**Who and why**
- We are a start-up making benchtop spin-coating and drying stations for laboratories. We need the turntable inside: a motor-driven platter on a vertical axis, on its own stand.
- 25 a year; the first five in users' laboratories ten weeks after go-ahead.

**Work**
- Round pieces 54 mm across, up to 0.25 kg and 40 mm tall, placed by hand within 0.5 mm of the axis.
- Pieces up to 6 mm thick lie loose. Taller ones bring an M6 screw: 6.3 mm shank for 7 mm, reaching 18 mm below the seat.
- Trays up to 90 mm across use the same thread and need support to the edge.

**Running**
- At least 4,500 rpm, both ways, fully loaded, without resonance at any speed the drive reaches.
- 4,500 rpm within 3 s with held work, 15 s with loose work.
- A jam puts 0.543 N m on the platter; nothing may slip.
- Rim runout 0.15 mm or less.
- Continuous duty indoors, 10 to 35 °C.

**Size**
- At most 140 x 140 mm (lead apart), 200 mm high without work, 2.5 kg.

**Fits**
- Deck: four M5 screws from below on a 76.2 mm square, reaching 7 mm in. It also stands free on a bench.
- Supply: two-wire 24 V H-bridge, 46 W continuous; 13 A for 1 s, then 2 A.
- Socket: two 2.36 mm pins, 5.03 mm apart, up to 250 mm from the stand.
- The base must also suit our slow gearmotor: face 50.8 mm, two 10-32 screws 38.1 mm apart, shaft 7.6 mm off the face's centre and on the stand's axis.
- The station supplies guard and stop switch, and is tested for emissions as a whole.

**Maker**
- A small inch-size engineering shop: sheet metal, welding, lathes, printing, mills and saws, with foundries, moulders, platers and catalogue suppliers nearby.

**Design reasoning**

**What the work asks of the drive**

The heaviest load to spin up is a 0.25 kg tray, 90 mm across: ½ × 0.25 × 0.045² = 2.5e-4 kg m². An aluminium platter of about 100 mm adds 1.3e-4 and a small armature about 0.1e-4, so 3.9e-4 in all. Reaching 4,500 rpm (471 rad/s) in 3 s takes 3.9e-4 × 471 / 3 = 0.061 N m.

The station has a two-wire bridge, so I want a brushed motor. The Pittman 9237S010 gives 0.081 N m continuously at 24 V and 46 W, 0.543 N m at stall, and 5,331 rpm unloaded. At its full continuous torque it still turns at 5,331 × (1 − 0.081/0.543) = 4,536 rpm. It therefore needs no gearing. A belt to a separate spindle would add two pulleys and a tensioner for a ratio of one, so the platter sits straight on the shaft.

**A 5 mm shaft under tall work**

The worst piece for vibration is aluminium, 54 mm across and 40 mm tall. Its centre of mass lies 67 mm above the motor's front bearing. The shaft, 4.99 mm thick on bearings 77 mm apart, resists tilting with about 184 N m/rad. Platter and work have an effective 1.3e-3 kg m² about that bearing, gyroscopic effect included, so they whirl near √(184/1.3e-3) = 376 rad/s, or 3,600 rpm. Lowering the disc by 10 mm, about as far as the shaft's tip and the M6 thread allow, brings only 4,300 rpm. Both lie inside the working range, so the hub needs a third bearing.

I put a 6803 (17 x 26 x 5 mm) on the hub, 36 mm above the front bearing. Three bearings on one shaft never line up; I estimate 0.16 mm at the worst, still to be tested. In a rigid seat the shaft, at 144 N/mm there, would load the steady with 23 N and put about 127 MPa of reversing bending into its 4 mm clip groove.

So the outer ring floats in a 26 x 1.5 mm O-ring. The groove is 28.4 mm across and leaves 1.2 mm for the 1.5 mm cord, a squeeze of 20%. I take its rate as 250 N/mm at rest and twice that in vibration. The misalignment load falls to about 15 N, or 18 N if the armature's core stiffens the shaft, and the bending to between 81 and 100 MPa, before the groove's notch factor. The tilt stiffness rises to 184 + 500,000 × 0.0358² = 825 N m/rad, which puts the whirl near 7,600 rpm. Mountings will give a little, so I count on 7,000.

The seat is 26.8 mm across, 0.4 mm clear of the bearing all round. Misalignment takes up to 0.07 mm of that. Work 0.3 mm off centre pulls with 0.25 × 0.0003 × 558² = 23 N at 5,331 rpm; with the whirl this close I allow 0.2 mm for it.

**Getting hold of a short shaft**

The shaft stands 14.3 mm from the motor's face. Under a plain 12.7 mm plate only 1.6 mm would show. A pocket 6.35 mm deep in the top plate sinks the motor and leaves 7.95 mm. A 9.5 mm nose on the hub then reaches down through the steady housing and brings the bore to 11.5 mm. Its flat floor stands on the shaft's tip and sets the height.

Two M3 set screws bear on flats that the motor's supplier grinds. At 0.6 N m each presses with about 0.6 / (0.2 × 0.003) = 1,000 N. At a friction of 0.15 that holds about 1 N m before the flats help, against 0.543 N m in a jam.

The platter is one turned piece of 6061-T6, since a separate disc and hub would add a joint to the runout. Bore, journal and underside come from one chucking; then the hub is held for face, rim and recess. The journal is 17.004 to 17.016 mm. That press fit and a warm aluminium hub swell the thin inner ring, so the bearing is ordered with C3 clearance.

The recess is 54.6 mm across, which centres 54 mm work within 0.3 mm. It is 3.8 mm deep, with a straight wall up to 3.5 mm, above the centre of mass of a loose 6 mm piece. At a friction of 0.1, loose work slips above 4 × 0.1 × 9.81 / (3 × 0.027) = 48 rad/s², so the host should ramp it at 450 rpm a second or less.

**Two plates and four posts**

The motor hangs under the top plate in the open, with its leads free and its heat going into the plate. Steel plates of this size would weigh 1.5 kg each and break the mass limit by themselves; in 6061-T6 they weigh about 0.5 kg each. Both are milled from 127 x 12.7 mm flat bar. At 25 a year nothing here repays a mould or a die, and none has to be waited for.

The posts are 12.7 mm rod. With clamped ends the four give 2,830 N/mm under about 1.4 kg, a sway near 13,600 rpm; real joints will lower it, perhaps to 10,000. Posts of 8 mm would sway near 5,400 rpm, right at the motor's top speed. At 114.3 mm long they leave 35 mm under the motor. Its shaft needs 21 mm to drop clear of the top plate, so a motor can be changed without opening the frame.

The top plate's pilot bore, reamed to 12.72 mm, locates the motor from below and the steady housing's 12.7 mm spigot from above. The housing is turned in one chucking so that spigot and seat share an axis. Two milled flanks then open windows for the set-screw key.

The base has a seat 51.2 mm across, set 7.6 mm off centre, for the gearmotor, and four blind M5 holes for the deck. The lower frame screws lie 0.3 mm under its face, so it stands flat.

**Leads, assembly and service**

The motor's own 22 AWG leads, about 450 mm long, are twisted and crimped into a two-way .093 in plug. Its contacts are rated 14 A, above the 13 A peak. The leads bear 5 A continuously, and the host's fold-back after 1 s protects them.

The plug goes on first. The posts are screwed to the base and the motor to the top plate, then the two halves are joined on a flat surface. The housing follows, since it covers the motor's screws, then the greased O-ring. The bearing is pressed on the hub by its inner ring, and the platter is lowered onto the shaft's tip and locked through the windows. To change a motor, I take off platter and housing, remove four screws, lower it and slide it out between the posts.

**Check against the brief**

- 4,500 rpm loaded, both ways: met. Once up to speed the motor carries only drag, a small part of its 0.081 N m; at all of that it would still turn at 4,536 rpm with a cold winding.
- No resonance: to be tested with the tallest work. If the O-ring stays at its resting rate, the whirl falls to about 5,900 rpm and the outer ring would touch its seat at 5,331. The host would then have to cap the speed at 4,500.
- Run-up: met, about 2.3 s with the tray (3 s allowed) and 10 s with loose work (15 s allowed).
- Jam at 0.543 N m: met, about 1 N m by friction alone.
- Centring: met, 0.3 mm against 0.5 mm. Tray support: met, 101.6 mm for trays of 90 mm.
- Runout: to be tested; I will accept 0.1 mm at the rim.
- Continuous duty at 10 to 35 °C: not shown yet, and to be tested. The motor's rating covers the torque, but has still to be checked for 35 °C. Front-bearing and shaft life are unproven, with the clip groove as the weak section. Before release I must work out the bearing's life, and set the groove's 100 MPa, times its notch factor, against the shaft's fatigue strength.
- Size: met, 127 x 127 x 180 mm within 140 x 140 x 200 mm. Mass: met by estimate, 1.9 kg of at most 2.5 kg.
- Deck, work screw and gearmotor: met; the deck threads are 8.5 mm deep for 7 mm of screw. The platter's hole is 6.35 mm wide for 8 mm, then tapped M6 down to 20 mm for the work screw's 18 mm. The gearmotor's two 5.3 mm holes are 38.1 mm apart. The gearmotor's shaft and screw heads stand out below the base, so the deck then needs openings for them.
- Free on a bench: missed for running with tall work. The stand rests there on its own face, but tall work 0.3 mm off centre pulls with 23 N at top speed, where 7 N is enough to tip it, so it must be bolted down before it runs like that. Before release it needs an interlock that lets it run only when bolted, which the model doesn't have. A button under the base won't do, since a bench presses it just as a deck does. The switch has to feel the deck screws, whose tips end 5.7 mm below the base's upper face, and its contacts have to bear 13 A for 1 s in both directions. Its type, place and wiring are still to be worked out, and the buyer must say whether light work should run on a bench, since the interlock would stop that too.
- Supply: met, 46 W; the motor draws 1.9 A at rated torque, under the 2 A, and the bridge's 13 A at stall. Socket: met for reach, about 300 mm past the stand; the plug's outline must be checked against the catalogue.
- First five in ten weeks: to be tested. The ground flats are the uncertain delivery, and the interlock has still to be designed, bought and fitted in that time.

Three weak spots stay open. The bearings have shields but no seals, so spilt coating can reach them; the steady should become a sealed 6803, and the buyer must say which solvents its seals will meet and whether their vapour can burn, since the brushes spark. Nothing on the stand suppresses brush noise, so the station needs a filter at the socket, which the buyer has yet to confirm. The leads have no clamp; one must be added to the base.

design.py (build123d, millimetres) builds the pieces and their assembly, and ends with product, the parts list, where each made piece names the folder of its shop programs. Its other words: bodies: what moves as one, the first standing still; joins: how the copies of a body hold; joints: a tree, each at 0 in the pose drawn; cables: drawn only; order: each copy with the way it comes from, and how far; show: about six seconds of the product at work; part_of: the larger machine; carries: the load of its use; yearly: how many are made in a year; spec: the ratings, loads, sizes and flows of such a product; drives: what moves each axis; tools: tool points with their payload; tolerances: datums, sizes and fits that matter, by piece.

FILE: design.py
"""Single-axis benchtop turntable: a platter on the shaft of a Pittman 9237S010 motor, steadied by a bearing, in a four-post stand."""
import math

from build123d import *


# Frame, of inch stock
PLATE_W = 127.0
PLATE_T = 12.7
PLATE_CORNER_R = 1.0
EDGE_BREAK, DEBURR = 0.4, 0.2
POST_D = 12.7
POST_L = 114.3
POST_PITCH = 108.0
POST_TAP_DEPTH = 15.0
POST_DRILL_DEPTH = 18.0
DRILL_POINT = 118

# Frame screws: ISO 10642 M5 x 25
M5, M5_PITCH, M5_CLEAR = 5.0, 0.8, 5.5
M5_HEAD_D, M5_KEY = 11.2, 3.0
M5_RIM_D = 10.5
FRAME_SCREW_L = 25.0
FOOT_SINK = 0.3  # the lower heads lie this deep, so that the base stands on its own face

# Fixing face: four blind M5 holes in the base's underside, for screws up through the host's deck
FIXING_PITCH, FIXING_TAP_DEPTH, FIXING_DRILL_DEPTH = 76.2, 8.5, 10.0

# Seat in the base, empty here: it suits the Pittman GM9000 gearbox's face, 50.8 across, with two 10-32 screws and an offset shaft
SEAT_OFFSET = 7.6
SEAT_D, SEAT_DEPTH = 51.2, 5.1
SEAT_STEP_D, SEAT_STEP_DEPTH = 28.6, 8.3
SEAT_HOLE_D, SEAT_HOLE_PITCH = 5.3, 38.1  # clears a 10-32 screw, or an M5 by ISO 273 fine
SEAT_SHAFT_HOLE_D = 9.6

# Motor face: Pittman 9000 series, four 6-32 UNC holes on a 25.4 circle round a 12.7 pilot
MOTOR_D, MOTOR_L = 40.13, 85.2
PILOT_BORE, PILOT_D, PILOT_H = 12.72, 12.67, 1.6  # reamed 0.02 over the largest pilot
MOUNT_CIRCLE, MOUNT_ANGLE = 25.4, 45
MOUNT_TAP_DEPTH = 8.89
SHAFT_D, SHAFT_OUT = 4.99, 14.3
FLAT_DEPTH, FLAT_L = 0.5, 6.0  # one flat for each set screw, ground on the stock shaft by the motor's supplier
POCKET_D, POCKET_DEPTH = 41.0, 6.35
COUNTERBORE_D = 7.0
COUNTERBORE_DEPTH = 3.8

# Motor screws: ASME B18.3 socket cap, 6-32 x 3/8
UNC6, UNC6_PITCH, UNC6_CLEAR = 3.5, 0.794, 4.0
UNC6_HEAD_D, UNC6_HEAD_H, UNC6_KEY = 5.7, 3.5, 2.78
MOTOR_SCREW_L = 9.5

# Platter
PLATTER_D, PLATTER_H, RIM_T = 101.6, 44.0, 3.8
RECESS_D, RECESS_DEPTH, RECESS_R = 54.6, 3.8, 0.4
CENTRE_HOLE_D = 6.35
CENTRE_HOLE_L = 8.0
M6, M6_PITCH, ARBOR_TAP_DEPTH, ARBOR_DRILL_DEPTH = 6.0, 1.0, 20.0, 23.0  # under the mouth, for the work's screw or arbor
BOSS_D, BOSS_H = 63.5, 5.0  # backs the recess, with a 45 degree flank
SHOULDER_D, SHOULDER_Z, HUB_FILLET = 19.0, 31.0, 3.0
JOURNAL_D, JOURNAL_LEAD = 17.01, 1.0  # a press fit in the steady bearing
JOURNAL_TOL = 0.006  # each way, between k6 and m6
HUB_D = 16.0
NOSE_D, NOSE_L = 9.5, 5.8  # reaches down through the steady housing's spigot for a longer grip
BORE_D, BORE_L = 5.0, 11.5  # reamed H7 and blind: its flat floor stands on the shaft's tip and sets the height
RUN_OUT_D, RUN_OUT_L = 5.3, 0.8  # for the reamer
LEAD_IN = 0.3

# Set screws: ISO 4026 M3 x 6; tightened to 0.6 N m on their flats, the pair holds about 3 N m
M3, M3_PITCH, M3_CLEAR = 3.0, 0.5, 3.4
SET_SCREW_KEY, SET_SCREW_L = 1.5, 6.0
SET_SCREW_Z, SET_SCREW_ANGLES = 8.8, (-60, 60)

# Steady bearing under the disc: 6803-ZZ C3. Its outer ring floats in an O-ring, clear of the seat, so that it gives way to the motor's two bearings
# Its clearance is C3, since the press fit and the warm aluminium hub swell the thin inner ring.
STEADY_BORE, STEADY_D, STEADY_W = 17.0, 26.0, 5.0
STEADY_INNER_D, STEADY_GAP = 19.9, 0.1

# O-ring round the steady bearing: 26 x 1.5, NBR of 70 Shore A, greased; drawn free, and squeezed by a fifth in its groove
O_RING_CORD = 1.5
GROOVE_D, GROOVE_W, GROOVE_Z, GROOVE_BREAK = 28.4, 2.0, 25.0, 0.1

# Steady housing: a tube on an oval foot. Its spigot shares the reamed bore of the motor's pilot
STEADY_TUBE_D, STEADY_TUBE_BORE, STEADY_H = 30.0, 24.0, 28.0
STEADY_SEAT_D, STEADY_SEAT_L, STEADY_FLOOR_T, TOOL_R = 26.8, 6.5, 1.5, 0.4
STEADY_SPIGOT_D, STEADY_SPIGOT_BORE, STEADY_SPIGOT_L = 12.7, 10.7, 3.0
FLANGE_D, FLANGE_T, FLANGE_HOLE_PITCH = 44.0, 4.5, 37.0
FLANK_W, FLANK_R, FLANK_H = 16.0, 80.0, 10.0  # the two flanks open windows to the set screws

# Housing screws: ISO 4762 M3 x 10
M3_HEAD_D, M3_HEAD_H, M3_KEY, HOUSING_SCREW_L = 5.5, 3.0, 2.5, 10.0

# Motor case; heights count from its rear face
BELL_T = 4.2
TUBE_BORE = 36.5
SPIGOT_BORE, SPIGOT_H = 34.4, 1.5
NOTCH_W, NOTCH_H = 23.0, 8.4
LABEL_ARC = 128
LABEL_H, LABEL_T = 38.0, 0.08
TIE_D, TIE_PITCH, TIE_CLEAR, TIE_HEAD_D, TIE_KEY = 2.5, 0.45, 2.7, 5.6, 1.5
TIE_R, TIE_L, TIE_BOSS_D = 15.6, 82.0, 5.0
MOUNT_BOSS_D, MOUNT_BOSS_H = 7.0, 10.0
MAGNET_L, MAGNET_ARC, AIR_GAP = 50.0, 135, 0.4
FIT_PLAY = 0.04  # spigots, carrier and brushes

# Motor bearings: 695-ZZ, located by DIN 6799 rings and a wave washer
BEARING_D, BEARING_W = 13.0, 4.0
INNER_RING_D, OUTER_RING_BORE = 7.6, 10.4
BALL_D, BALLS, SHIELD_T, CAGE_W = 2.0, 8, 0.2, 0.7
BEARING_BOSS_D = 16.0
REAR_WALL, FRONT_WALL, WASHER_T = 1.5, 2.0, 0.5
SHAFT_HOLE_D, RELIEF_DEPTH = 5.6, 0.5
CLIP_GROOVE_D, CLIP_D, CLIP_T, CLIP_MOUTH = 4.0, 9.0, 0.7, 3.3

# Armature: seven slots, skewed by one slot pitch
SLOTS = 7
CORE_D, CORE_L, CORE_Z = 25.4, 44.0, 23.5
SLOT_ROOT_D, SLOT_TOP_D, TOOTH_W, SLOT_MOUTH = 10.0, 22.6, 2.8, 1.8
SLOT_LINING = 0.3  # epoxy coat
INSULATOR_T, SLEEVE_D = 0.6, 6.6
COIL_HEAD_H, COIL_HEAD_R = 6.5, 4.5
COMMUTATOR_D, COMMUTATOR_L, COMMUTATOR_Z = 10.5, 9.0, 7.2
BAR_T, BAR_GAP_ANGLE, HOOK = 1.0, 5, 1.4

# Brush gear; heights count from the rear bell's inner face
CARRIER_T, CARRIER_BLOCK_Y = 1.0, 13.2
BRUSH_W, BRUSH_H, BRUSH_END, BRUSH_Z = 3.2, 4.0, 12.7, 6.0
BOX_FROM, BOX_TO, BOX_WALL, BOX_SLOT, BOX_SLOT_L = 6.0, 12.0, 1.0, 1.0, 3.5
SPRING_PIN, SPRING_PIN_D, SPRING_STOP_D = (11.0, 7.0), 2.8, 1.5
SPRING_WIRE, SPRING_R, SPRING_PITCH, SPRING_TURNS = 0.5, 1.8, 0.6, 4.25
SPRING_LEG, SPRING_TAIL = 8.0, 5.0
TERMINAL_D, TERMINAL_L, TAB_T, TAB_H = 2.2, 3.6, 0.5, 4.0
PIGTAIL_D, PIGTAIL_X = 0.7, 11.3

# Leads: 22 AWG, twisted left-handed
LEAD_D, LEAD_SPACING, TWIST_PITCH = 1.5, 5.0, 20.0
LEAD_ROUTE = [(9, -16, 43), (14, -10, 40), (25, 3, 34), (38, 20, 25), (48, 34, 19), (64, 44, 15), (85, 44, 10), (96, 36, 8),
              (107, 21, 6), (116, 1, 4), (123, -21, 3), (126, -43, 2), (125, -64, 2), (120, -82, 2), (108, -94, 2), (91, -101, 2),
              (75, -106, 2), (62, -112, 2), (51, -115, 6), (33, -117, 14), (18, -119, 18), (1, -122, 19), (-17, -125, 14)]
RED_CURL = [((0.5, -24.5, 52), (0.7, -0.3, -0.7)), ((4, -22.5, 47), (0.5, 0.6, -0.6))]
BLACK_CURL = [((3.5, -26, 50), (0.2, -0.2, -1)), ((6, -22.5, 44.5), (0.4, 0.9, -0.3))]

# Plug: Molex Standard .093 in series, two positions for 2.36 mm pins; the housing's outline is approximate
PLUG_L, PLUG_W, PLUG_T, PLUG_KEY, PLUG_R = 19.0, 10.0, 8.0, 1.4, 0.8
PLUG_COLLAR, PLUG_COLLAR_L = 0.2, 3.0
PLUG_NOSE_R = 0.5
LATCH_X, LATCH_RAMP, LATCH_H, LATCH_W = 9.0, 4.0, 0.5, 3.0
PLUG_AT, PLUG_YAW, PLUG_TILT, PLUG_ROLL = (-47.7, -132.0), 14, 14, 120
CONTACT_PITCH, CONTACT_PIN_D = 5.03, 2.36
CAVITY_D, CONTACT_D, CONTACT_L, CONTACT_X = 3.6, 2.9, 14.5, 1.0
LEDGE_X, LEDGE_L, BARB_D, BARB_L = 8.5, 1.5, 3.5, 2.5

# Sizes that follow
TOP_Z = PLATE_T + POST_L
FRAME_H = TOP_Z + PLATE_T
FACE_Z = TOP_Z + POCKET_DEPTH
MOTOR_Z = FACE_Z - MOTOR_L
CARRIER_Z = MOTOR_Z + BELL_T
CUP_H = BELL_T + NOTCH_H
FLAT_R = SHAFT_D / 2 - FLAT_DEPTH
PLATTER_Z = FACE_Z + SHAFT_OUT - BORE_L
JOURNAL_Z = SHOULDER_Z - STEADY_W
RIM_Z = PLATTER_H - RIM_T
BOSS_Z = RIM_Z - BOSS_H
RECESS_Z = PLATTER_H - RECESS_DEPTH
BEARING_ZS = (REAR_WALL, MOTOR_L - FRONT_WALL - WASHER_T - BEARING_W)
CLIP_ZS = (BEARING_ZS[0] + BEARING_W, BEARING_ZS[1] - CLIP_T)
BALL_TRACK_R = (INNER_RING_D + OUTER_RING_BORE) / 4
LEAD_Z = CARRIER_T + TERMINAL_D / 2
POSTS = [(x * POST_PITCH / 2, y * POST_PITCH / 2) for x, y in ((-1, -1), (1, -1), (1, 1), (-1, 1))]
MOUNT_HOLES = [(p.position.X, p.position.Y) for p in PolarLocations(MOUNT_CIRCLE / 2, 4, MOUNT_ANGLE)]
SEAT_HOLES = [(side * SEAT_HOLE_PITCH / 2, SEAT_OFFSET) for side in (-1, 1)]
FIXING_HOLES = [(p.position.X, p.position.Y) for p in GridLocations(FIXING_PITCH, FIXING_PITCH, 2, 2)]
FLANGE_HOLES = [(side * FLANGE_HOLE_PITCH / 2, 0) for side in (-1, 1)]
TIES = [(0, side * TIE_R) for side in (-1, 1)]

UP = (Align.CENTER, Align.CENTER, Align.MIN)
DOWN = (Align.CENTER, Align.CENTER, Align.MAX)
OUTWARD = (Align.MIN, Align.CENTER)


def drill_tip(d):
    """Height of a twist drill's point."""
    return d / 2 / math.tan(math.radians(DRILL_POINT / 2))


def rims(part, d, *heights):
    """The round edges of diameter d at those heights."""
    return [e for e in part.edges().filter_by(GeomType.CIRCLE)
            if abs(e.radius - d / 2) < 1e-3 and any(abs(e.arc_center.Z - z) < 1e-3 for z in heights)]


def corners(sketch, *points):
    """The vertices of a sketch at those points."""
    return [v for v in sketch.vertices() if any(math.dist((v.X, v.Y), p) < 1e-3 for p in points)]


def sector(inner_d, outer_d, arc):
    """A ring's sector of less than half a turn, centred on +x."""
    reach, half = 2 * outer_d, math.radians(arc / 2)
    with BuildSketch(mode=Mode.PRIVATE) as ring:
        Circle(outer_d / 2)
        Circle(inner_d / 2, mode=Mode.SUBTRACT)
        Polygon((0, 0), (reach, -reach * math.tan(half)), (reach, reach * math.tan(half)), align=None, mode=Mode.INTERSECT)
    return ring.sketch


# ---- Stand and platter

def plate_blank():
    """The square that both plates are cut from."""
    with BuildPart(mode=Mode.PRIVATE) as blank:
        with BuildSketch():
            RectangleRounded(PLATE_W, PLATE_W, PLATE_CORNER_R)
        extrude(amount=PLATE_T)
        chamfer(blank.edges().filter_by(Plane.XY), EDGE_BREAK)
    return blank.part


def make_base_plate():
    core_d = M5 - M5_PITCH
    with BuildPart() as plate:
        add(plate_blank())
        with Locations((0, SEAT_OFFSET, PLATE_T)):
            Hole(SEAT_D / 2, SEAT_DEPTH)
            Hole(SEAT_STEP_D / 2, SEAT_STEP_DEPTH)
        with Locations(*SEAT_HOLES):
            Hole(SEAT_HOLE_D / 2)
        Hole(SEAT_SHAFT_HOLE_D / 2)
        with Locations(Rot(180, 0, 0)), Locations(*POSTS):  # countersunk from below
            CounterSinkHole(M5_CLEAR / 2, M5_HEAD_D / 2 + FOOT_SINK, counter_sink_angle=90)
        with Locations(Rot(180, 0, 0)), Locations(*FIXING_HOLES):
            CounterSinkHole(M5 / 2, M5 / 2 + LEAD_IN, FIXING_TAP_DEPTH, 90)
            Hole(core_d / 2, FIXING_DRILL_DEPTH)
            with Locations((0, 0, -FIXING_DRILL_DEPTH)):
                Cone(0, core_d / 2, drill_tip(core_d), align=DOWN, mode=Mode.SUBTRACT)
        chamfer(rims(plate, SEAT_D, PLATE_T) + rims(plate, SEAT_STEP_D, PLATE_T - SEAT_DEPTH) + rims(plate, M5_CLEAR, PLATE_T), DEBURR)
    return plate.part


def make_top_plate():
    with BuildPart() as plate:
        add(plate_blank())
        Cylinder(POCKET_D / 2, POCKET_DEPTH, align=UP, mode=Mode.SUBTRACT)
        Hole(PILOT_BORE / 2)
        chamfer(rims(plate, POCKET_D, 0) + rims(plate, PILOT_BORE, POCKET_DEPTH, PLATE_T), EDGE_BREAK)
        with Locations((0, 0, PLATE_T)):
            with Locations(*POSTS):
                CounterSinkHole(M5_CLEAR / 2, M5_HEAD_D / 2, counter_sink_angle=90)
            with Locations(*MOUNT_HOLES):
                CounterBoreHole(UNC6_CLEAR / 2, COUNTERBORE_D / 2, COUNTERBORE_DEPTH)
            with Locations(*FLANGE_HOLES):
                CounterSinkHole(M3 / 2, M3 / 2 + LEAD_IN, counter_sink_angle=90)
        chamfer(rims(plate, M5_CLEAR, 0) + rims(plate, UNC6_CLEAR, POCKET_DEPTH), DEBURR)
    return plate.part


def make_post():
    core_d = M5 - M5_PITCH
    with BuildPart() as post:
        Cylinder(POST_D / 2, POST_L, align=UP)
        chamfer(rims(post, POST_D, 0, POST_L), EDGE_BREAK)
        with Locations(Pos(0, 0, POST_L), Rot(180, 0, 0)):  # tapped at both ends
            CounterSinkHole(M5 / 2, M5 / 2 + LEAD_IN, POST_TAP_DEPTH, 90)
            Hole(core_d / 2, POST_DRILL_DEPTH)
            with Locations((0, 0, -POST_DRILL_DEPTH)):
                Cone(0, core_d / 2, drill_tip(core_d), align=DOWN, mode=Mode.SUBTRACT)
    return post.part


def make_platter():
    core_d = M6 - M6_PITCH
    bore_mouth, nose_end, hub_end, shoulder = (BORE_D / 2, 0), (NOSE_D / 2, 0), (HUB_D / 2, NOSE_L), (SHOULDER_D / 2, SHOULDER_Z)
    hub_root, rim_under, rim_top = (SHOULDER_D / 2, BOSS_Z), (PLATTER_D / 2, RIM_Z), (PLATTER_D / 2, PLATTER_H)
    recess_lip, recess_root = (RECESS_D / 2, PLATTER_H), (RECESS_D / 2, RECESS_Z)
    with BuildPart() as platter:
        with BuildSketch(Plane.XZ) as section:
            Polygon(bore_mouth, nose_end, (NOSE_D / 2, NOSE_L), hub_end, (HUB_D / 2, JOURNAL_Z - JOURNAL_LEAD), (JOURNAL_D / 2, JOURNAL_Z),
                    (JOURNAL_D / 2, SHOULDER_Z), shoulder, hub_root, (BOSS_D / 2, BOSS_Z), (BOSS_D / 2 + BOSS_H, RIM_Z),
                    rim_under, rim_top, recess_lip, recess_root, (0, RECESS_Z), (0, BORE_L), (BORE_D / 2, BORE_L), align=None)
            fillet(corners(section, hub_root), HUB_FILLET)
            fillet(corners(section, recess_root), RECESS_R)
            chamfer(corners(section, nose_end, hub_end, rim_under, rim_top), EDGE_BREAK)
            chamfer(corners(section, bore_mouth, recess_lip), LEAD_IN)
        revolve(axis=Axis.Z)
        with Locations((0, 0, BORE_L)):
            Cylinder(RUN_OUT_D / 2, RUN_OUT_L, align=DOWN, mode=Mode.SUBTRACT)
        with Locations((0, 0, RECESS_Z)):
            CounterSinkHole(CENTRE_HOLE_D / 2, CENTRE_HOLE_D / 2 + DEBURR, CENTRE_HOLE_L, 90)
            Hole(M6 / 2, ARBOR_TAP_DEPTH)
            Hole(core_d / 2, ARBOR_DRILL_DEPTH)
            for d, depth in ((CENTRE_HOLE_D, CENTRE_HOLE_L), (core_d, ARBOR_DRILL_DEPTH)):
                with Locations((0, 0, -depth)):
                    Cone(0, d / 2, drill_tip(d), align=DOWN, mode=Mode.SUBTRACT)
        with Locations(*[Rot(Z=angle) * Pos(HUB_D / 2, 0, SET_SCREW_Z) * Rot(Y=90) for angle in SET_SCREW_ANGLES]):
            CounterSinkHole(M3 / 2, M3 / 2 + LEAD_IN, HUB_D / 2, 90)
    return platter.part


def make_steady_housing():
    seat_z = STEADY_H - STEADY_SEAT_L
    spigot_end, flange_under, flange_top = (STEADY_SPIGOT_D / 2, -STEADY_SPIGOT_L), (FLANGE_D / 2, 0), (FLANGE_D / 2, FLANGE_T)
    tube_root, tube_end = (STEADY_TUBE_D / 2, FLANGE_T), (STEADY_TUBE_D / 2, STEADY_H)
    seat_mouth, seat_root, floor_root = (STEADY_SEAT_D / 2, STEADY_H), (STEADY_SEAT_D / 2, seat_z), (STEADY_TUBE_BORE / 2, STEADY_FLOOR_T)
    groove_lips = [(STEADY_SEAT_D / 2, GROOVE_Z + side * GROOVE_W / 2) for side in (-1, 1)]
    with BuildPart() as housing:
        with BuildSketch(Plane.XZ) as section:
            Polygon((STEADY_SPIGOT_BORE / 2, -STEADY_SPIGOT_L), spigot_end, (STEADY_SPIGOT_D / 2, 0), flange_under, flange_top, tube_root, tube_end,
                    seat_mouth, seat_root, (STEADY_TUBE_BORE / 2, seat_z), floor_root, (STEADY_SPIGOT_BORE / 2, STEADY_FLOOR_T), align=None)
            with Locations((0, GROOVE_Z)):
                Rectangle(GROOVE_D, GROOVE_W, mode=Mode.SUBTRACT)
            chamfer(corners(section, *groove_lips), GROOVE_BREAK)
            fillet(corners(section, tube_root, seat_root, floor_root), TOOL_R)
            chamfer(corners(section, flange_under, flange_top, tube_end, seat_mouth), EDGE_BREAK)
            chamfer(corners(section, spigot_end), LEAD_IN)
        revolve(axis=Axis.Z)
        with BuildSketch():
            Circle(FLANGE_D)
            with Locations((0, FLANK_W / 2 - FLANK_R)):
                Circle(FLANK_R, mode=Mode.SUBTRACT)
        cut = extrude(amount=FLANK_H, mode=Mode.SUBTRACT)
        mirror(cut, Plane.XZ, mode=Mode.SUBTRACT)
        with Locations(*FLANGE_HOLES):
            Hole(M3_CLEAR / 2)
        chamfer(rims(housing, M3_CLEAR, 0), DEBURR)
    return housing.part


def make_steady_inner_ring():
    with BuildPart() as ring:
        Cylinder(STEADY_INNER_D / 2, STEADY_W, align=UP)
        Hole(STEADY_BORE / 2)
        chamfer(rims(ring, STEADY_BORE, 0, STEADY_W), LEAD_IN)
    return ring.part


def make_steady_outer_ring():  # drawn as one with its balls and shields
    with BuildPart() as ring:
        Cylinder(STEADY_D / 2, STEADY_W, align=UP)
        Hole((STEADY_INNER_D + STEADY_GAP) / 2)
        chamfer(rims(ring, STEADY_D, 0, STEADY_W), LEAD_IN)
    return ring.part


def make_steady_o_ring():
    with BuildPart() as ring:
        Torus((STEADY_D + O_RING_CORD) / 2, O_RING_CORD / 2)
    return ring.part


# ---- Screws

def countersunk_screw(d, length, head_d, key):
    with BuildPart() as screw:
        Cylinder(d / 2, length, align=DOWN)
        chamfer(rims(screw, d, -length), d / 10)
        Cone(d / 2, head_d / 2, (head_d - d) / 2, align=DOWN)
        with BuildSketch():
            RegularPolygon(key / 2, 6, major_radius=False)
        extrude(amount=-0.4 * d, mode=Mode.SUBTRACT)
    return screw.part


def make_frame_screw():
    with BuildPart() as screw:
        add(countersunk_screw(M5, FRAME_SCREW_L, M5_HEAD_D, M5_KEY))
        Cylinder(M5_RIM_D / 2, FRAME_SCREW_L, align=DOWN, mode=Mode.INTERSECT)
        chamfer(rims(screw, M5_RIM_D, 0), DEBURR)
    return screw.part


def cap_screw(d, length, head_d, head_h, key):
    with BuildPart() as screw:
        Cylinder(d / 2, length, align=DOWN)
        Cylinder(head_d / 2, head_h, align=UP)
        chamfer(rims(screw, d, -length) + rims(screw, head_d, head_h), LEAD_IN)
        with BuildSketch(Plane.XY.offset(head_h)):
            RegularPolygon(key / 2, 6, major_radius=False)
        extrude(amount=-head_h / 2, mode=Mode.SUBTRACT)
    return screw.part


def make_motor_screw():
    return cap_screw(UNC6, MOTOR_SCREW_L, UNC6_HEAD_D, UNC6_HEAD_H, UNC6_KEY)


def make_housing_screw():
    return cap_screw(M3, HOUSING_SCREW_L, M3_HEAD_D, M3_HEAD_H, M3_KEY)


def make_set_screw():
    with BuildPart() as screw:
        Cylinder(M3 / 2, SET_SCREW_L, align=DOWN)
        chamfer(rims(screw, M3, -SET_SCREW_L), EDGE_BREAK)
        with BuildSketch():
            RegularPolygon(SET_SCREW_KEY / 2, 6, major_radius=False)
        extrude(amount=-SET_SCREW_L / 3, mode=Mode.SUBTRACT)
    return screw.part


# ---- Motor: the parts that stand still

def make_motor_housing():
    with BuildPart() as tube:
        with BuildSketch():
            Circle(MOTOR_D / 2)
            Circle(TUBE_BORE / 2, mode=Mode.SUBTRACT)
        extrude(amount=MOTOR_L - CUP_H - BELL_T)
    return tube.part


def make_front_bell():
    seat_l = WASHER_T + BEARING_W
    with BuildPart() as bell:
        with BuildSketch():
            Circle((TUBE_BORE - FIT_PLAY) / 2)
            Circle(SPIGOT_BORE / 2, mode=Mode.SUBTRACT)
        extrude(amount=-(BELL_T + SPIGOT_H))
        Cylinder(MOTOR_D / 2, BELL_T, align=DOWN)
        Cylinder(PILOT_D / 2, PILOT_H, align=UP)
        chamfer(rims(bell, MOTOR_D, 0) + rims(bell, PILOT_D, PILOT_H), LEAD_IN)
        Cylinder(BEARING_BOSS_D / 2, FRONT_WALL + seat_l, align=DOWN)
        with Locations(*MOUNT_HOLES):
            Cylinder(MOUNT_BOSS_D / 2, MOUNT_BOSS_H, align=DOWN)
            Hole(UNC6 / 2, MOUNT_TAP_DEPTH)
        with Locations((0, 0, -MOUNT_BOSS_H)), Locations(*TIES):
            Cylinder(TIE_BOSS_D / 2, MOUNT_BOSS_H, align=UP)
            Hole(TIE_D / 2, MOUNT_BOSS_H - FRONT_WALL)
        with Locations((0, 0, -FRONT_WALL)):
            Cylinder(BEARING_D / 2, seat_l, align=DOWN, mode=Mode.SUBTRACT)
        Hole(SHAFT_HOLE_D / 2)
    return bell.part


def make_rear_bell():
    with BuildPart() as bell:
        Cylinder(MOTOR_D / 2, CUP_H, align=UP)
        chamfer(rims(bell, MOTOR_D, 0, CUP_H), LEAD_IN)
        Cylinder((TUBE_BORE - FIT_PLAY) / 2, CUP_H + SPIGOT_H, align=UP)  # spigot
        with BuildSketch(Plane.XY.offset(BELL_T)):  # the room for the brush gear, and the notch that clocks it
            Circle(SPIGOT_BORE / 2)
            with Locations((0, -MOTOR_D / 2)):
                Rectangle(NOTCH_W, MOTOR_D)
        extrude(amount=NOTCH_H + SPIGOT_H, mode=Mode.SUBTRACT)
        with Locations((0, 0, REAR_WALL)):  # bearing seat
            Cylinder(BEARING_BOSS_D / 2, BEARING_W, align=UP)
            Cylinder(BEARING_D / 2, BEARING_W, align=UP, mode=Mode.SUBTRACT)
            Hole(OUTER_RING_BORE / 2, RELIEF_DEPTH)
        with Locations(Rot(180, 0, 0)), Locations(*TIES):
            CounterSinkHole(TIE_CLEAR / 2, TIE_HEAD_D / 2, counter_sink_angle=90)
    return bell.part


def make_tie_screw():
    return countersunk_screw(TIE_D, TIE_L, TIE_HEAD_D, TIE_KEY)


def make_magnet():
    with BuildPart() as magnet:
        extrude(sector(CORE_D + 2 * AIR_GAP, TUBE_BORE - FIT_PLAY, MAGNET_ARC), MAGNET_L / 2, both=True)
    return magnet.part


def make_motor_label():
    with BuildPart() as label:
        extrude(sector(MOTOR_D, MOTOR_D + 2 * LABEL_T, LABEL_ARC), LABEL_H)
    return label.part


def make_brush_carrier():
    box_w, box_h, box_l = BRUSH_W + 2 * BOX_WALL, BRUSH_H + 2 * BOX_WALL, BOX_TO - BOX_FROM
    pin_x, pin_y = SPRING_PIN
    stop = (pin_x - SPRING_TAIL + SPRING_STOP_D / 2, pin_y + SPRING_R - (SPRING_WIRE + SPRING_STOP_D) / 2)
    with BuildPart() as carrier:
        with BuildSketch():  # the block that closes the rear bell's notch and guides the leads
            with Locations((0, -CARRIER_BLOCK_Y)):
                Rectangle(NOTCH_W - FIT_PLAY, MOTOR_D, align=(Align.CENTER, Align.MAX))
            Circle(MOTOR_D / 2, mode=Mode.INTERSECT)
        extrude(amount=NOTCH_H)
        with BuildSketch():  # floor
            Circle((SPIGOT_BORE - FIT_PLAY) / 2)
            Circle((BEARING_BOSS_D + FIT_PLAY) / 2, mode=Mode.SUBTRACT)
        extrude(amount=CARRIER_T)
        with PolarLocations(0, 2):  # brush boxes, slotted for spring and pigtail, and the springs' pins
            with Locations((BOX_TO - BOX_SLOT_L / 2, 0)):
                Box(BOX_SLOT_L, box_w, BRUSH_Z, align=UP)
            with Locations((BOX_FROM + box_l / 2, 0, BRUSH_Z)):
                Box(box_l, box_w, box_h)
                Box(box_l, BRUSH_W + FIT_PLAY, BRUSH_H + FIT_PLAY, mode=Mode.SUBTRACT)
            with Locations((BOX_TO - BOX_SLOT_L / 2, 0, BRUSH_Z)):
                Box(BOX_SLOT_L, box_w, BOX_SLOT, align=(Align.CENTER, Align.MIN, Align.CENTER), mode=Mode.SUBTRACT)
                Box(BOX_SLOT_L, BOX_SLOT, box_h, align=UP, mode=Mode.SUBTRACT)
            with Locations(SPRING_PIN):
                Cylinder(SPRING_PIN_D / 2, BRUSH_Z + BOX_WALL, align=UP)
            with Locations(stop):
                Cylinder(SPRING_STOP_D / 2, BRUSH_Z - BOX_WALL, align=UP)
        with Locations(*TIES):
            Hole(TIE_CLEAR / 2)
        with BuildSketch(Plane.XZ.offset(CARRIER_BLOCK_Y)):
            with Locations((0, LEAD_Z)), GridLocations(LEAD_SPACING, 0, 2, 1):
                Circle((LEAD_D + FIT_PLAY) / 2)
        extrude(amount=MOTOR_D / 2, mode=Mode.SUBTRACT)
    return carrier.part


def make_brush():
    with BuildPart() as brush:
        with BuildSketch():
            Rectangle(BRUSH_END, BRUSH_W, align=OUTWARD)
            Circle(COMMUTATOR_D / 2, mode=Mode.SUBTRACT)
        extrude(amount=BRUSH_H / 2, both=True)
    return brush.part


def make_brush_spring():  # its tail rests on a stop, and its leg is preloaded against the brush
    rise = SPRING_PITCH * SPRING_TURNS
    path = Edge.make_helix(SPRING_PITCH, rise, SPRING_R, center=(0, 0, -rise), lefthand=True).rotate(Axis.Z, 90)
    with BuildPart() as spring:
        with BuildSketch(Plane(path @ 0, z_dir=path % 0)):
            Circle(SPRING_WIRE / 2)
        sweep(path=path, is_frenet=True)
        tail, leg = spring.faces().filter_by(GeomType.PLANE).sort_by(Axis.Z)
        extrude(tail, SPRING_TAIL, dir=(-1, 0, 0))
        extrude(leg, SPRING_LEG, dir=(0, -1, 0))
    return spring.part


def make_terminal():  # a crimp barrel for the lead, and a tab for the pigtail
    with BuildPart() as terminal:
        with BuildSketch(Plane.XZ):
            Circle(TERMINAL_D / 2)
            Circle(LEAD_D / 2, mode=Mode.SUBTRACT)
        extrude(amount=-TERMINAL_L)
        with BuildSketch(Plane.XZ.offset(-TERMINAL_L)):
            Circle(TERMINAL_D / 2)
            Rectangle(TERMINAL_D, TAB_H, align=(Align.CENTER, Align.MIN))
        extrude(amount=-TAB_T)
    return terminal.part


# ---- Motor: bearings

def make_bearing_outer_ring():  # with its two shields
    with BuildPart() as ring:
        with BuildSketch(Plane.XZ):
            with Locations((OUTER_RING_BORE / 2, BEARING_W / 2)):
                Rectangle((BEARING_D - OUTER_RING_BORE) / 2, BEARING_W, align=OUTWARD)
            with Locations((BALL_TRACK_R, BEARING_W / 2)):
                Circle((BALL_D + FIT_PLAY) / 2, mode=Mode.SUBTRACT)
            with Locations((INNER_RING_D / 2 + SHIELD_T, BEARING_W / 2)), GridLocations(0, BEARING_W - 4 * SHIELD_T, 1, 2):
                Rectangle((OUTER_RING_BORE - INNER_RING_D) / 2, SHIELD_T, align=OUTWARD)
        revolve(axis=Axis.Z)
    return ring.part


def make_bearing_inner_ring():
    with BuildPart() as ring:
        with BuildSketch(Plane.XZ):
            with Locations((SHAFT_D / 2, BEARING_W / 2)):
                Rectangle((INNER_RING_D - SHAFT_D) / 2, BEARING_W, align=OUTWARD)
            with Locations((BALL_TRACK_R, BEARING_W / 2)):
                Circle((BALL_D + FIT_PLAY) / 2, mode=Mode.SUBTRACT)
        revolve(axis=Axis.Z)
    return ring.part


def make_bearing_balls():  # in their cage
    with BuildPart() as balls:
        with BuildSketch(Plane.XY.offset(BEARING_W / 2)):
            Circle(BALL_TRACK_R + CAGE_W / 2)
            Circle(BALL_TRACK_R - CAGE_W / 2, mode=Mode.SUBTRACT)
        extrude(amount=SHIELD_T, both=True)
        with Locations((0, 0, BEARING_W / 2)), PolarLocations(BALL_TRACK_R, BALLS):
            Sphere(BALL_D / 2)
    return balls.part


def make_wave_washer():  # its waves are drawn flat, at the fitted height
    with BuildPart() as washer:
        Cylinder((BEARING_D - LEAD_IN) / 2, WASHER_T, align=UP)
        Hole(OUTER_RING_BORE / 2)
    return washer.part


def make_retaining_ring():  # an E-clip, drawn without the gaps between its prongs
    with BuildPart() as ring:
        with BuildSketch():
            Circle(CLIP_D / 2)
            Circle(CLIP_GROOVE_D / 2, mode=Mode.SUBTRACT)
            Rectangle(CLIP_D, CLIP_MOUTH, align=OUTWARD, mode=Mode.SUBTRACT)
        extrude(amount=CLIP_T)
    return ring.part


# ---- Motor: armature

def slot_pattern(lining=0.0):
    """The seven rooms between the teeth, less their lining."""
    with BuildSketch(mode=Mode.PRIVATE) as slots:
        Circle(SLOT_TOP_D / 2 - lining)
        Circle(SLOT_ROOT_D / 2 + lining, mode=Mode.SUBTRACT)
        with PolarLocations(0, SLOTS):
            Rectangle(CORE_D, TOOTH_W + 2 * lining, align=OUTWARD, mode=Mode.SUBTRACT)
    return slots.sketch


def lamination():
    with BuildSketch(mode=Mode.PRIVATE) as sheet:
        Circle(CORE_D / 2)
        add(slot_pattern(), mode=Mode.SUBTRACT)
        with PolarLocations(SLOT_TOP_D / 2, SLOTS, 180 / SLOTS):
            Rectangle(2 * TOOTH_W, SLOT_MOUTH, mode=Mode.SUBTRACT)
    return sheet.sketch


def skewed(face):
    """A face drawn along the core, turning by one slot pitch."""
    return Solid.extrude_linear_with_rotation(face, (0, 0, 0), (0, 0, CORE_L), 360 / SLOTS)


def make_motor_shaft():
    tip = MOTOR_L + SHAFT_OUT
    with BuildPart() as shaft:
        with Locations((0, 0, REAR_WALL)):
            Cylinder(SHAFT_D / 2, tip - REAR_WALL, align=UP)
        chamfer(rims(shaft, SHAFT_D, REAR_WALL, tip), LEAD_IN)
        with BuildSketch(*[Plane.XY.offset(z) for z in CLIP_ZS]):
            Circle(SHAFT_D)
            Circle(CLIP_GROOVE_D / 2, mode=Mode.SUBTRACT)
        extrude(amount=CLIP_T, mode=Mode.SUBTRACT)
        with BuildSketch(Plane.XY.offset(tip)), Locations(*[Rot(Z=angle) * Pos(FLAT_R, 0) for angle in SET_SCREW_ANGLES]):
            Rectangle(SHAFT_D, SHAFT_D, align=OUTWARD)
        extrude(amount=-FLAT_L, mode=Mode.SUBTRACT)
    return shaft.part


def make_armature_core():
    with BuildPart() as core:
        add(skewed(lamination().face()))
        Hole(SHAFT_D / 2)
    return core.part


def make_end_insulator():
    with BuildPart() as insulator:
        extrude(lamination(), INSULATOR_T)
        Cylinder(SLEEVE_D / 2, INSULATOR_T + COIL_HEAD_H, align=UP)
        Hole(SHAFT_D / 2)
    return insulator.part


def make_winding():  # seven lapped coils of enamelled wire, drawn as one body
    with BuildPart() as winding:
        add([skewed(face) for face in slot_pattern(SLOT_LINING).faces()])
        extrude(winding.faces().filter_by(GeomType.PLANE), INSULATOR_T)
        for root, way in ((-INSULATOR_T, -1), (CORE_L + INSULATOR_T, 1)):
            with BuildSketch(Plane.XZ) as head:
                with Locations((SLEEVE_D / 2, root + way * COIL_HEAD_H / 2)):
                    Rectangle((SLOT_TOP_D - SLEEVE_D) / 2, COIL_HEAD_H, align=OUTWARD)
                fillet(corners(head, (SLOT_TOP_D / 2, root + way * COIL_HEAD_H)), COIL_HEAD_R)
            revolve(axis=Axis.Z)
    return winding.part


def make_commutator_hub():
    with BuildPart() as hub:
        Cylinder(COMMUTATOR_D / 2 - BAR_T, COMMUTATOR_L, align=UP)
        Hole(SHAFT_D / 2)
    return hub.part


def make_commutator_bar():  # its hook rises to the coil ends
    hook_top = CORE_Z - INSULATOR_T - COIL_HEAD_H - COMMUTATOR_Z
    with BuildPart() as bar:
        extrude(sector(COMMUTATOR_D - 2 * BAR_T, COMMUTATOR_D, 360 / SLOTS - BAR_GAP_ANGLE), COMMUTATOR_L)
        with Locations((COMMUTATOR_D / 2, 0, hook_top)):
            Box(HOOK, HOOK, HOOK, align=DOWN)
    return bar.part


# ---- Plug and leads

def make_plug_housing():
    with BuildPart() as plug:
        with BuildSketch(Plane.YZ) as outline:  # two bevelled corners key it to its mate
            Rectangle(PLUG_W, PLUG_T)
            chamfer(outline.vertices().group_by(Axis.X)[-1], PLUG_KEY)
            fillet(outline.vertices().group_by(Axis.X)[0], PLUG_R)
        extrude(amount=PLUG_L)
        fillet(plug.edges().group_by(Axis.X)[0], PLUG_NOSE_R)
        with BuildSketch(Plane.XZ):  # the detent that holds it in its mate
            Polygon((LATCH_X - LATCH_RAMP, -PLUG_T / 2), (LATCH_X, -PLUG_T / 2 - LATCH_H), (LATCH_X + LATCH_H, -PLUG_T / 2), align=None)
        extrude(amount=LATCH_W / 2, both=True)
        with BuildSketch(Plane.YZ.offset(PLUG_L)):
            add(outline.sketch_local)
            offset(amount=PLUG_COLLAR)
        extrude(amount=-PLUG_COLLAR_L)
        for d, start, end in ((CONTACT_D, 0, PLUG_L), (CAVITY_D, 0, LEDGE_X), (CAVITY_D, LEDGE_X + LEDGE_L, PLUG_L)):
            with BuildSketch(Plane.YZ.offset(start)), GridLocations(CONTACT_PITCH, 0, 2, 1):
                Circle(d / 2)
            extrude(amount=end - start, mode=Mode.SUBTRACT)
    return plug.part


def make_plug_contact():  # socket, barb and crimp barrel
    end, back = CONTACT_X + CONTACT_L, LEDGE_X + LEDGE_L
    with BuildPart() as contact:
        with BuildSketch():
            Polygon((CONTACT_X, CONTACT_D / 2), (CONTACT_X, CONTACT_PIN_D / 2), (LEDGE_X, CONTACT_PIN_D / 2), (LEDGE_X, 0),
                    (back, 0), (back, LEAD_D / 2), (end, LEAD_D / 2), (end, BARB_D / 2), (back, BARB_D / 2), (back, CONTACT_D / 2),
                    (LEDGE_X, CONTACT_D / 2), (LEDGE_X, BARB_D / 2), (LEDGE_X - BARB_L, CONTACT_D / 2), align=None)
        revolve(axis=Axis.X)
    return contact.part


PLUG_DROP = Vector(0, PLUG_W / 2 - PLUG_R, PLUG_R - PLUG_T / 2).rotate(Axis.X, PLUG_ROLL).Z + PLUG_R
PLUG_Z = PLUG_NOSE_R - Vector(PLUG_NOSE_R, 0, PLUG_NOSE_R - PLUG_DROP).rotate(Axis.Y, -PLUG_TILT).Z
PLUG_PLACE = Pos(*PLUG_AT, PLUG_Z) * Rot(Z=PLUG_YAW) * Rot(Y=-PLUG_TILT) * Rot(X=PLUG_ROLL)


def waypoint(at, heading):
    return ["frame", [round(v, 2) for v in Vector(at)], [round(v, 3) for v in Vector(heading).normalized()]]


def lead(side, curl):
    """One lead, from its terminal through a curl under the motor and along the twisted pair to its contact."""
    x, z = side * LEAD_SPACING / 2, CARRIER_Z + LEAD_Z
    way = [waypoint((x, y, z), (0, -1, 0)) for y in (TERMINAL_L - CARRIER_BLOCK_Y, -MOTOR_D / 2)]
    way += [waypoint(*point) for point in curl]
    route = Edge.make_spline([Vector(p) for p in LEAD_ROUTE])
    quarters = 4 * round(route.length / TWIST_PITCH)
    for k in range(quarters + 1):
        along = route % (k / quarters)
        out = Vector(0, 0, side).cross(along).normalized().rotate(Axis((0, 0, 0), along), -90 * k) * (-LEAD_D / 2)
        way.append(waypoint(route @ (k / quarters) + out, along + out.cross(along) * (2 * math.pi / TWIST_PITCH)))
    plug = Plane(PLUG_PLACE)
    return way + [waypoint(plug.from_local_coords((depth, side * CONTACT_PITCH / 2, 0)), -plug.x_dir) for depth in (PLUG_L, LEDGE_X + LEDGE_L)]


def pigtail(side):
    """The braid from a brush to its terminal"""
    top = CARRIER_Z + BRUSH_Z + BRUSH_H / 2
    brush = Vector(side * PIGTAIL_X, 0, top)
    tab = Vector(side * LEAD_SPACING / 2, TERMINAL_L + TAB_T / 2 - CARRIER_BLOCK_Y, CARRIER_Z + LEAD_Z + TAB_H)
    crown = Vector(side * PIGTAIL_X, 0, top + 3 * BOX_WALL).rotate(Axis.Z, -side * 30)
    return [waypoint(brush, (0, 0, 1)), waypoint(crown, (tab.X - brush.X, tab.Y, 0)), waypoint(tab, (0, 0, -1))]

if __name__ == "__main__":
    post, frame_screw, motor_screw, set_screw = make_post(), make_frame_screw(), make_motor_screw(), make_set_screw()
    tie_screw, magnet, brush, brush_spring, terminal = make_tie_screw(), make_magnet(), make_brush(), make_brush_spring(), make_terminal()
    outer_ring, inner_ring, balls = make_bearing_outer_ring(), make_bearing_inner_ring(), make_bearing_balls()
    retaining_ring, insulator, bar, contact = make_retaining_ring(), make_end_insulator(), make_commutator_bar(), make_plug_contact()
    housing_screw = make_housing_screw()
    motor, carrier, flip = Pos(0, 0, MOTOR_Z), Pos(0, 0, CARRIER_Z), Rot(180, 0, 0)
    poles = [Rot(0, 0, 0), Rot(0, 0, 180)]
    set_screw_seat = Pos(FLAT_R + SET_SCREW_L, 0, PLATTER_Z + SET_SCREW_Z) * Rot(0, 90, 0)
    assembly = Compound(children=[
        Pos(0, 0, 0) * make_base_plate(),  # Base plate-1
        *[Pos(x, y, PLATE_T) * post for x, y in POSTS],  # Post
        Pos(0, 0, TOP_Z) * make_top_plate(),  # Top plate-1
        *[Pos(x, y, FOOT_SINK) * flip * frame_screw for x, y in POSTS],  # Frame screw
        *[Pos(x, y, FRAME_H) * frame_screw for x, y in POSTS],  # Frame screw
        *[Pos(x, y, FRAME_H - COUNTERBORE_DEPTH) * motor_screw for x, y in MOUNT_HOLES],  # Motor screw
        Pos(0, 0, PLATTER_Z) * make_platter(),  # Platter-1
        *[Rot(0, 0, angle) * set_screw_seat * set_screw for angle in SET_SCREW_ANGLES],  # Set screw
        Pos(0, 0, FRAME_H) * make_steady_housing(),  # Steady housing-1
        Pos(0, 0, FRAME_H + GROOVE_Z) * make_steady_o_ring(),  # Steady O-ring-1
        *[Pos(x, y, FRAME_H + FLANGE_T) * housing_screw for x, y in FLANGE_HOLES],  # Housing screw
        Pos(0, 0, PLATTER_Z + JOURNAL_Z) * make_steady_inner_ring(),  # Steady inner ring-1
        Pos(0, 0, PLATTER_Z + JOURNAL_Z) * make_steady_outer_ring(),  # Steady outer ring-1
        motor * Pos(0, 0, CUP_H) * make_motor_housing(),  # Motor housing-1
        Pos(0, 0, FACE_Z) * make_front_bell(),  # Front bell-1
        motor * make_rear_bell(),  # Rear bell-1
        *[motor * Pos(x, y) * flip * tie_screw for x, y in TIES],  # Tie screw
        *[motor * pole * Pos(0, 0, CORE_Z + CORE_L / 2) * magnet for pole in poles],  # Magnet
        carrier * Pos(0, 0, NOTCH_H) * Rot(0, 0, -90) * make_motor_label(),  # Motor label-1
        carrier * make_brush_carrier(),  # Brush carrier-1
        *[carrier * pole * Pos(0, 0, BRUSH_Z) * brush for pole in poles],  # Brush
        *[carrier * pole * Pos(*SPRING_PIN, BRUSH_Z) * brush_spring for pole in poles],  # Brush spring
        *[carrier * Pos(side * LEAD_SPACING / 2, -CARRIER_BLOCK_Y, LEAD_Z) * terminal for side in (-1, 1)],  # Terminal
        *[motor * Pos(0, 0, z) * outer_ring for z in BEARING_ZS],  # Bearing outer ring
        *[motor * Pos(0, 0, z) * inner_ring for z in BEARING_ZS],  # Bearing inner ring
        *[motor * Pos(0, 0, z) * balls for z in BEARING_ZS],  # Bearing balls
        motor * Pos(0, 0, BEARING_ZS[1] + BEARING_W) * make_wave_washer(),  # Wave washer-1
        *[motor * Pos(0, 0, z) * retaining_ring for z in CLIP_ZS],  # Retaining ring
        motor * make_motor_shaft(),  # Motor shaft-1
        motor * Pos(0, 0, CORE_Z) * make_armature_core(),  # Armature core-1
        motor * Pos(0, 0, CORE_Z) * flip * insulator,  # End insulator-1
        motor * Pos(0, 0, CORE_Z + CORE_L) * Rot(0, 0, 360 / SLOTS) * insulator,  # End insulator-2
        motor * Pos(0, 0, CORE_Z) * make_winding(),  # Winding-1
        motor * Pos(0, 0, COMMUTATOR_Z) * make_commutator_hub(),  # Commutator hub-1
        *[motor * Pos(0, 0, COMMUTATOR_Z) * place * bar for place in PolarLocations(0, SLOTS)],  # Commutator bar
        PLUG_PLACE * make_plug_housing(),  # Plug housing-1
        *[PLUG_PLACE * Pos(0, side * CONTACT_PITCH / 2) * contact for side in (-1, 1)],  # Plug contact
    ])

ALUMINIUM = "aluminium 6061-T6"
MOTOR = "Pittman 9237S010-R1 brushed DC motor 24 V 46 W, with two shaft flats"  # the power drawn at rated torque; 39 W reach the shaft
STEADY = "BEARING 6803-ZZ C3"
PLUG = "two-way nylon plug, Molex Standard .093 in series, with crimp sockets for 18 to 22 AWG, 250 V 14 A"
RATED_NM, STALL_NM, NO_LOAD_RPM = 0.081, 0.543, 5331
PAYLOAD_KG = 0.25  # a balanced workpiece, up to 40 tall
# Full speed and full payload go together: with the tallest work the rotor first whirls near 7,000 rpm, and the posts sway near 10,000.
# The O-ring, about 250 N/mm at rest and twice that in vibration, shares with the shaft what the three bearings are out of line:
# the worst, 0.16 at the steady, loads it with 18 N and shifts its outer ring by 0.07. Tall work 0.3 off centre adds 0.2 at full speed.
# The seat leaves the outer ring 0.4 all round for these, and the O-ring's grip of 0.1 N m keeps it from creeping.
# Work up to 7 thick has its centre of mass under the recess's lip and may lie loose, ramped at 450 rpm a second or less.
# Taller work is held down by its own M6 screw or arbor in the centre hole.
# Out of its host it stands free, as drawn. Once built in, its base is screwed to the deck by the four M5 holes, and the host guards the platter.


def copies(name, last, first=1):
    return [f"{name}-{k}" for k in range(first, last + 1)]


def motor_part(material, finish, grams, **more):
    return {"bought": MOTOR, "material": material, "finish": finish, "grams": grams, **more}


def thread(male, d, pitch, x, y, z_from, z_to):
    return {"male": male, "d": d, "pitch": pitch, "from": [x, y, z_from], "to": [x, y, z_to]}


STATOR = ["Motor housing-1", "Front bell-1", "Rear bell-1", *copies("Tie screw", 2), *copies("Magnet", 2), "Motor label-1",
          "Brush carrier-1", *copies("Brush", 2), *copies("Brush spring", 2), *copies("Terminal", 2),
          *copies("Bearing outer ring", 2), "Wave washer-1"]
ROTOR = ["Motor shaft-1", "Armature core-1", *copies("End insulator", 2), "Winding-1", "Commutator hub-1", *copies("Commutator bar", SLOTS),
         *copies("Bearing inner ring", 2), *copies("Bearing balls", 2), *copies("Retaining ring", 2)]

product = {
    "name": "Single-axis benchtop turntable",
    "yearly": 25,
    "part_of": "spin coating or drying station, which has the deck, guard, driver and stop switch",
    "pieces": {
        "Base plate": {"folder": "base_plate", "material": ALUMINIUM, "finish": "aluminium"},
        "Top plate": {"folder": "top_plate", "material": ALUMINIUM, "finish": "brushed aluminium"},
        "Post": {"folder": "post", "material": ALUMINIUM, "finish": "aluminium"},
        "Platter": {"folder": "platter", "material": ALUMINIUM, "finish": "aluminium"},
        "Steady housing": {"folder": "steady_housing", "material": ALUMINIUM, "finish": "aluminium"},
        "Steady inner ring": {"bought": STEADY, "finish": "steel"},
        "Steady outer ring": {"bought": STEADY, "finish": "steel"},
        "Steady O-ring": {"bought": "ORING 26x1.5", "material": "rubber NBR", "finish": "black rubber"},
        "Housing screw": {"bought": "ISO4762 M3x10", "finish": "stainless steel"},
        "Frame screw": {"bought": "ISO10642 M5x25", "finish": "stainless steel"},
        "Motor screw": {"bought": "socket cap screw 6-32 UNC x 3/8 in, ASME B18.3", "material": "steel", "finish": "blackened steel", "grams": 1.2,
                        "threads": [thread(True, UNC6, UNC6_PITCH, 0, 0, 0, -MOTOR_SCREW_L)]},
        "Set screw": {"bought": "ISO4026 M3x6", "finish": "blackened steel"},
        "Motor housing": motor_part("steel", "zinc steel", 117),
        "Front bell": motor_part("zinc", "zinc", 40, threads=[
            *[thread(False, UNC6, UNC6_PITCH, x, y, 0, -MOUNT_TAP_DEPTH) for x, y in MOUNT_HOLES],
            *[thread(False, TIE_D, TIE_PITCH, x, y, -MOUNT_BOSS_H, -FRONT_WALL) for x, y in TIES]]),
        "Rear bell": motor_part("zinc", "zinc", 48),
        "Tie screw": motor_part("steel", "zinc steel", 3.2, threads=[thread(True, TIE_D, TIE_PITCH, 0, 0, MOUNT_BOSS_H - TIE_L, -TIE_L)]),
        "Magnet": motor_part("ferrite", "dark grey plastic", 46),
        "Motor label": motor_part("PET", "white plastic", 0.2),
        "Brush carrier": motor_part("PBT-GF30 V0", "black plastic", 3),
        "Brush": motor_part("copper graphite", "#4a3a32 paint", 0.4),
        "Brush spring": motor_part("spring steel", "steel", 0.1, flexible=True),
        "Terminal": motor_part("brass", "brass", 0.1),
        "Bearing outer ring": motor_part("bearing steel 100Cr6", "steel", 1.5),
        "Bearing inner ring": motor_part("bearing steel 100Cr6", "steel", 0.7),
        "Bearing balls": motor_part("bearing steel 100Cr6", "chrome", 0.3),
        "Wave washer": motor_part("spring steel", "blackened steel", 0.1),
        "Retaining ring": motor_part("spring steel", "blackened steel", 0.2),
        "Motor shaft": motor_part("stainless steel 420", "steel", 15),
        "Armature core": motor_part("silicon steel", "steel", 90),
        "End insulator": motor_part("PA6-GF30", "#e8dfc4 plastic", 0.3),
        "Winding": motor_part("copper", "copper", 45),
        "Commutator hub": motor_part("bakelite", "#4a2c1c plastic", 0.5),
        "Commutator bar": motor_part("copper", "copper", 0.3),
        "Plug housing": {"bought": PLUG, "material": "PA6", "finish": "#eceee2 plastic", "grams": 0.8},
        "Plug contact": {"bought": PLUG, "material": "brass", "finish": "tin", "grams": 0.2},
    },
    "bodies": {"frame": ["Base plate-1"], "rotor": ["Platter-1", "Steady inner ring-1", *copies("Set screw", 2), *ROTOR]},
    "joins": [["Steady inner ring-1", "Platter-1", "press"]],
    "tolerances": {"Platter": {"features": [{"at": [JOURNAL_D / 2, 0, JOURNAL_Z + STEADY_W / 2], "size": [-JOURNAL_TOL, JOURNAL_TOL]}]}},
    "joints": [{"name": "platter", "type": "hinge", "on": "frame", "moves": "rotor", "at": [0, 0, FACE_Z], "axis": [0, 0, 1]}],
    "drives": [{"joint": "platter", "by": ["Motor housing-1", "Motor shaft-1"], "rated": RATED_NM, "peak": STALL_NM,
                "speed": NO_LOAD_RPM * 6, "brake": False}],
    "tools": [{"on": "Platter-1", "at": [0, 0, PLATTER_Z + RECESS_Z], "payload_kg": PAYLOAD_KG}],
    # Supply: one rail, 24 V DC from the host machine's H-bridge, 1.9 A at rated torque and 13 A at peak torque.
    # The bridge limits the current to 13 A, in a reversal too, and folds back to 2 A after 1 s, so a jam can't hold the peak.
    # The plug bears 14 A. The motor's own 22 AWG leads bear 5 A for good, and warm by 7 K in that second at 13 A.
    # Motor: contact 1, red lead, terminal, pigtail, brush, commutator, winding, and back by the black lead to contact 2.
    # The stand has no brake, encoder, sensor, fan or board.
    "cables": [
        {"d": LEAD_D, "finish": "#a3202c plastic", "through": lead(-1, RED_CURL)},
        {"d": LEAD_D, "finish": "black plastic", "through": lead(1, BLACK_CURL)},
        *[{"d": PIGTAIL_D, "finish": "copper", "through": pigtail(side)} for side in (-1, 1)],
    ],
    # All screws go in with medium threadlocker: frame 3.5 N m, motor and housing 1.1 N m, hub 0.6 N m.
    "order": [
        {"put": ["Base plate-1"]},
        {"put": copies("Post", 4), "from": [0, 0, 1], "travel": 20},
        {"put": copies("Frame screw", 4), "from": [0, 0, -1], "travel": 30},
        {"group": "head", "steps": [
            {"put": ["Top plate-1"]},
            {"put": STATOR + ROTOR, "from": [0, 0, -1], "travel": 30},
            {"put": copies("Motor screw", 4), "from": [0, 0, 1], "travel": 20}]},
        {"put": ["@head"], "from": [0, 0, 1], "travel": 90},
        {"put": copies("Frame screw", 8, first=5), "from": [0, 0, 1], "travel": 125},
        {"put": ["Steady housing-1"], "from": [0, 0, 1], "travel": 20},
        {"put": copies("Housing screw", 2), "from": [0, 0, 1], "travel": 40},
        {"put": ["Steady O-ring-1"], "from": [0, 0, 1], "travel": 20},
        {"group": "spindle", "steps": [
            {"put": ["Platter-1"]},
            {"put": ["Steady inner ring-1", "Steady outer ring-1"], "from": [0, 0, -1], "travel": 40}]},
        {"put": ["@spindle"], "from": [0, 0, 1], "travel": 150},  # down onto the shaft's tip, tapped holes toward the flats
        *[{"put": [name], "from": list(Vector(1, 0, 0).rotate(Axis.Z, angle)), "travel": 45}
          for name, angle in zip(copies("Set screw", 2), SET_SCREW_ANGLES)],
        # The plug is crimped to the leads before the motor is fitted, and only laid down here
        {"put": ["Plug housing-1", *copies("Plug contact", 2)], "from": [0, 0, 1], "travel": 20},
    ],
    "show": [{"move": {"platter": 1440}, "seconds": 3.5}, {"move": {"platter": 0}, "seconds": 3}],
    "carries": [{"on": ["Platter-1"], "newtons": round(PAYLOAD_KG * 9.81, 1)}],
    "spec": {"grams": 1900, "size": [None, None, 180], "volts": 24, "watts": 46,
             "mates": [["Top plate-1", "PCD 25.4"], ["Base plate-1", f"holes {FIXING_PITCH}"], ["Platter-1", "M6"]],
             "loads": [{"joint": "platter", "newton_metres": STALL_NM}]},
}
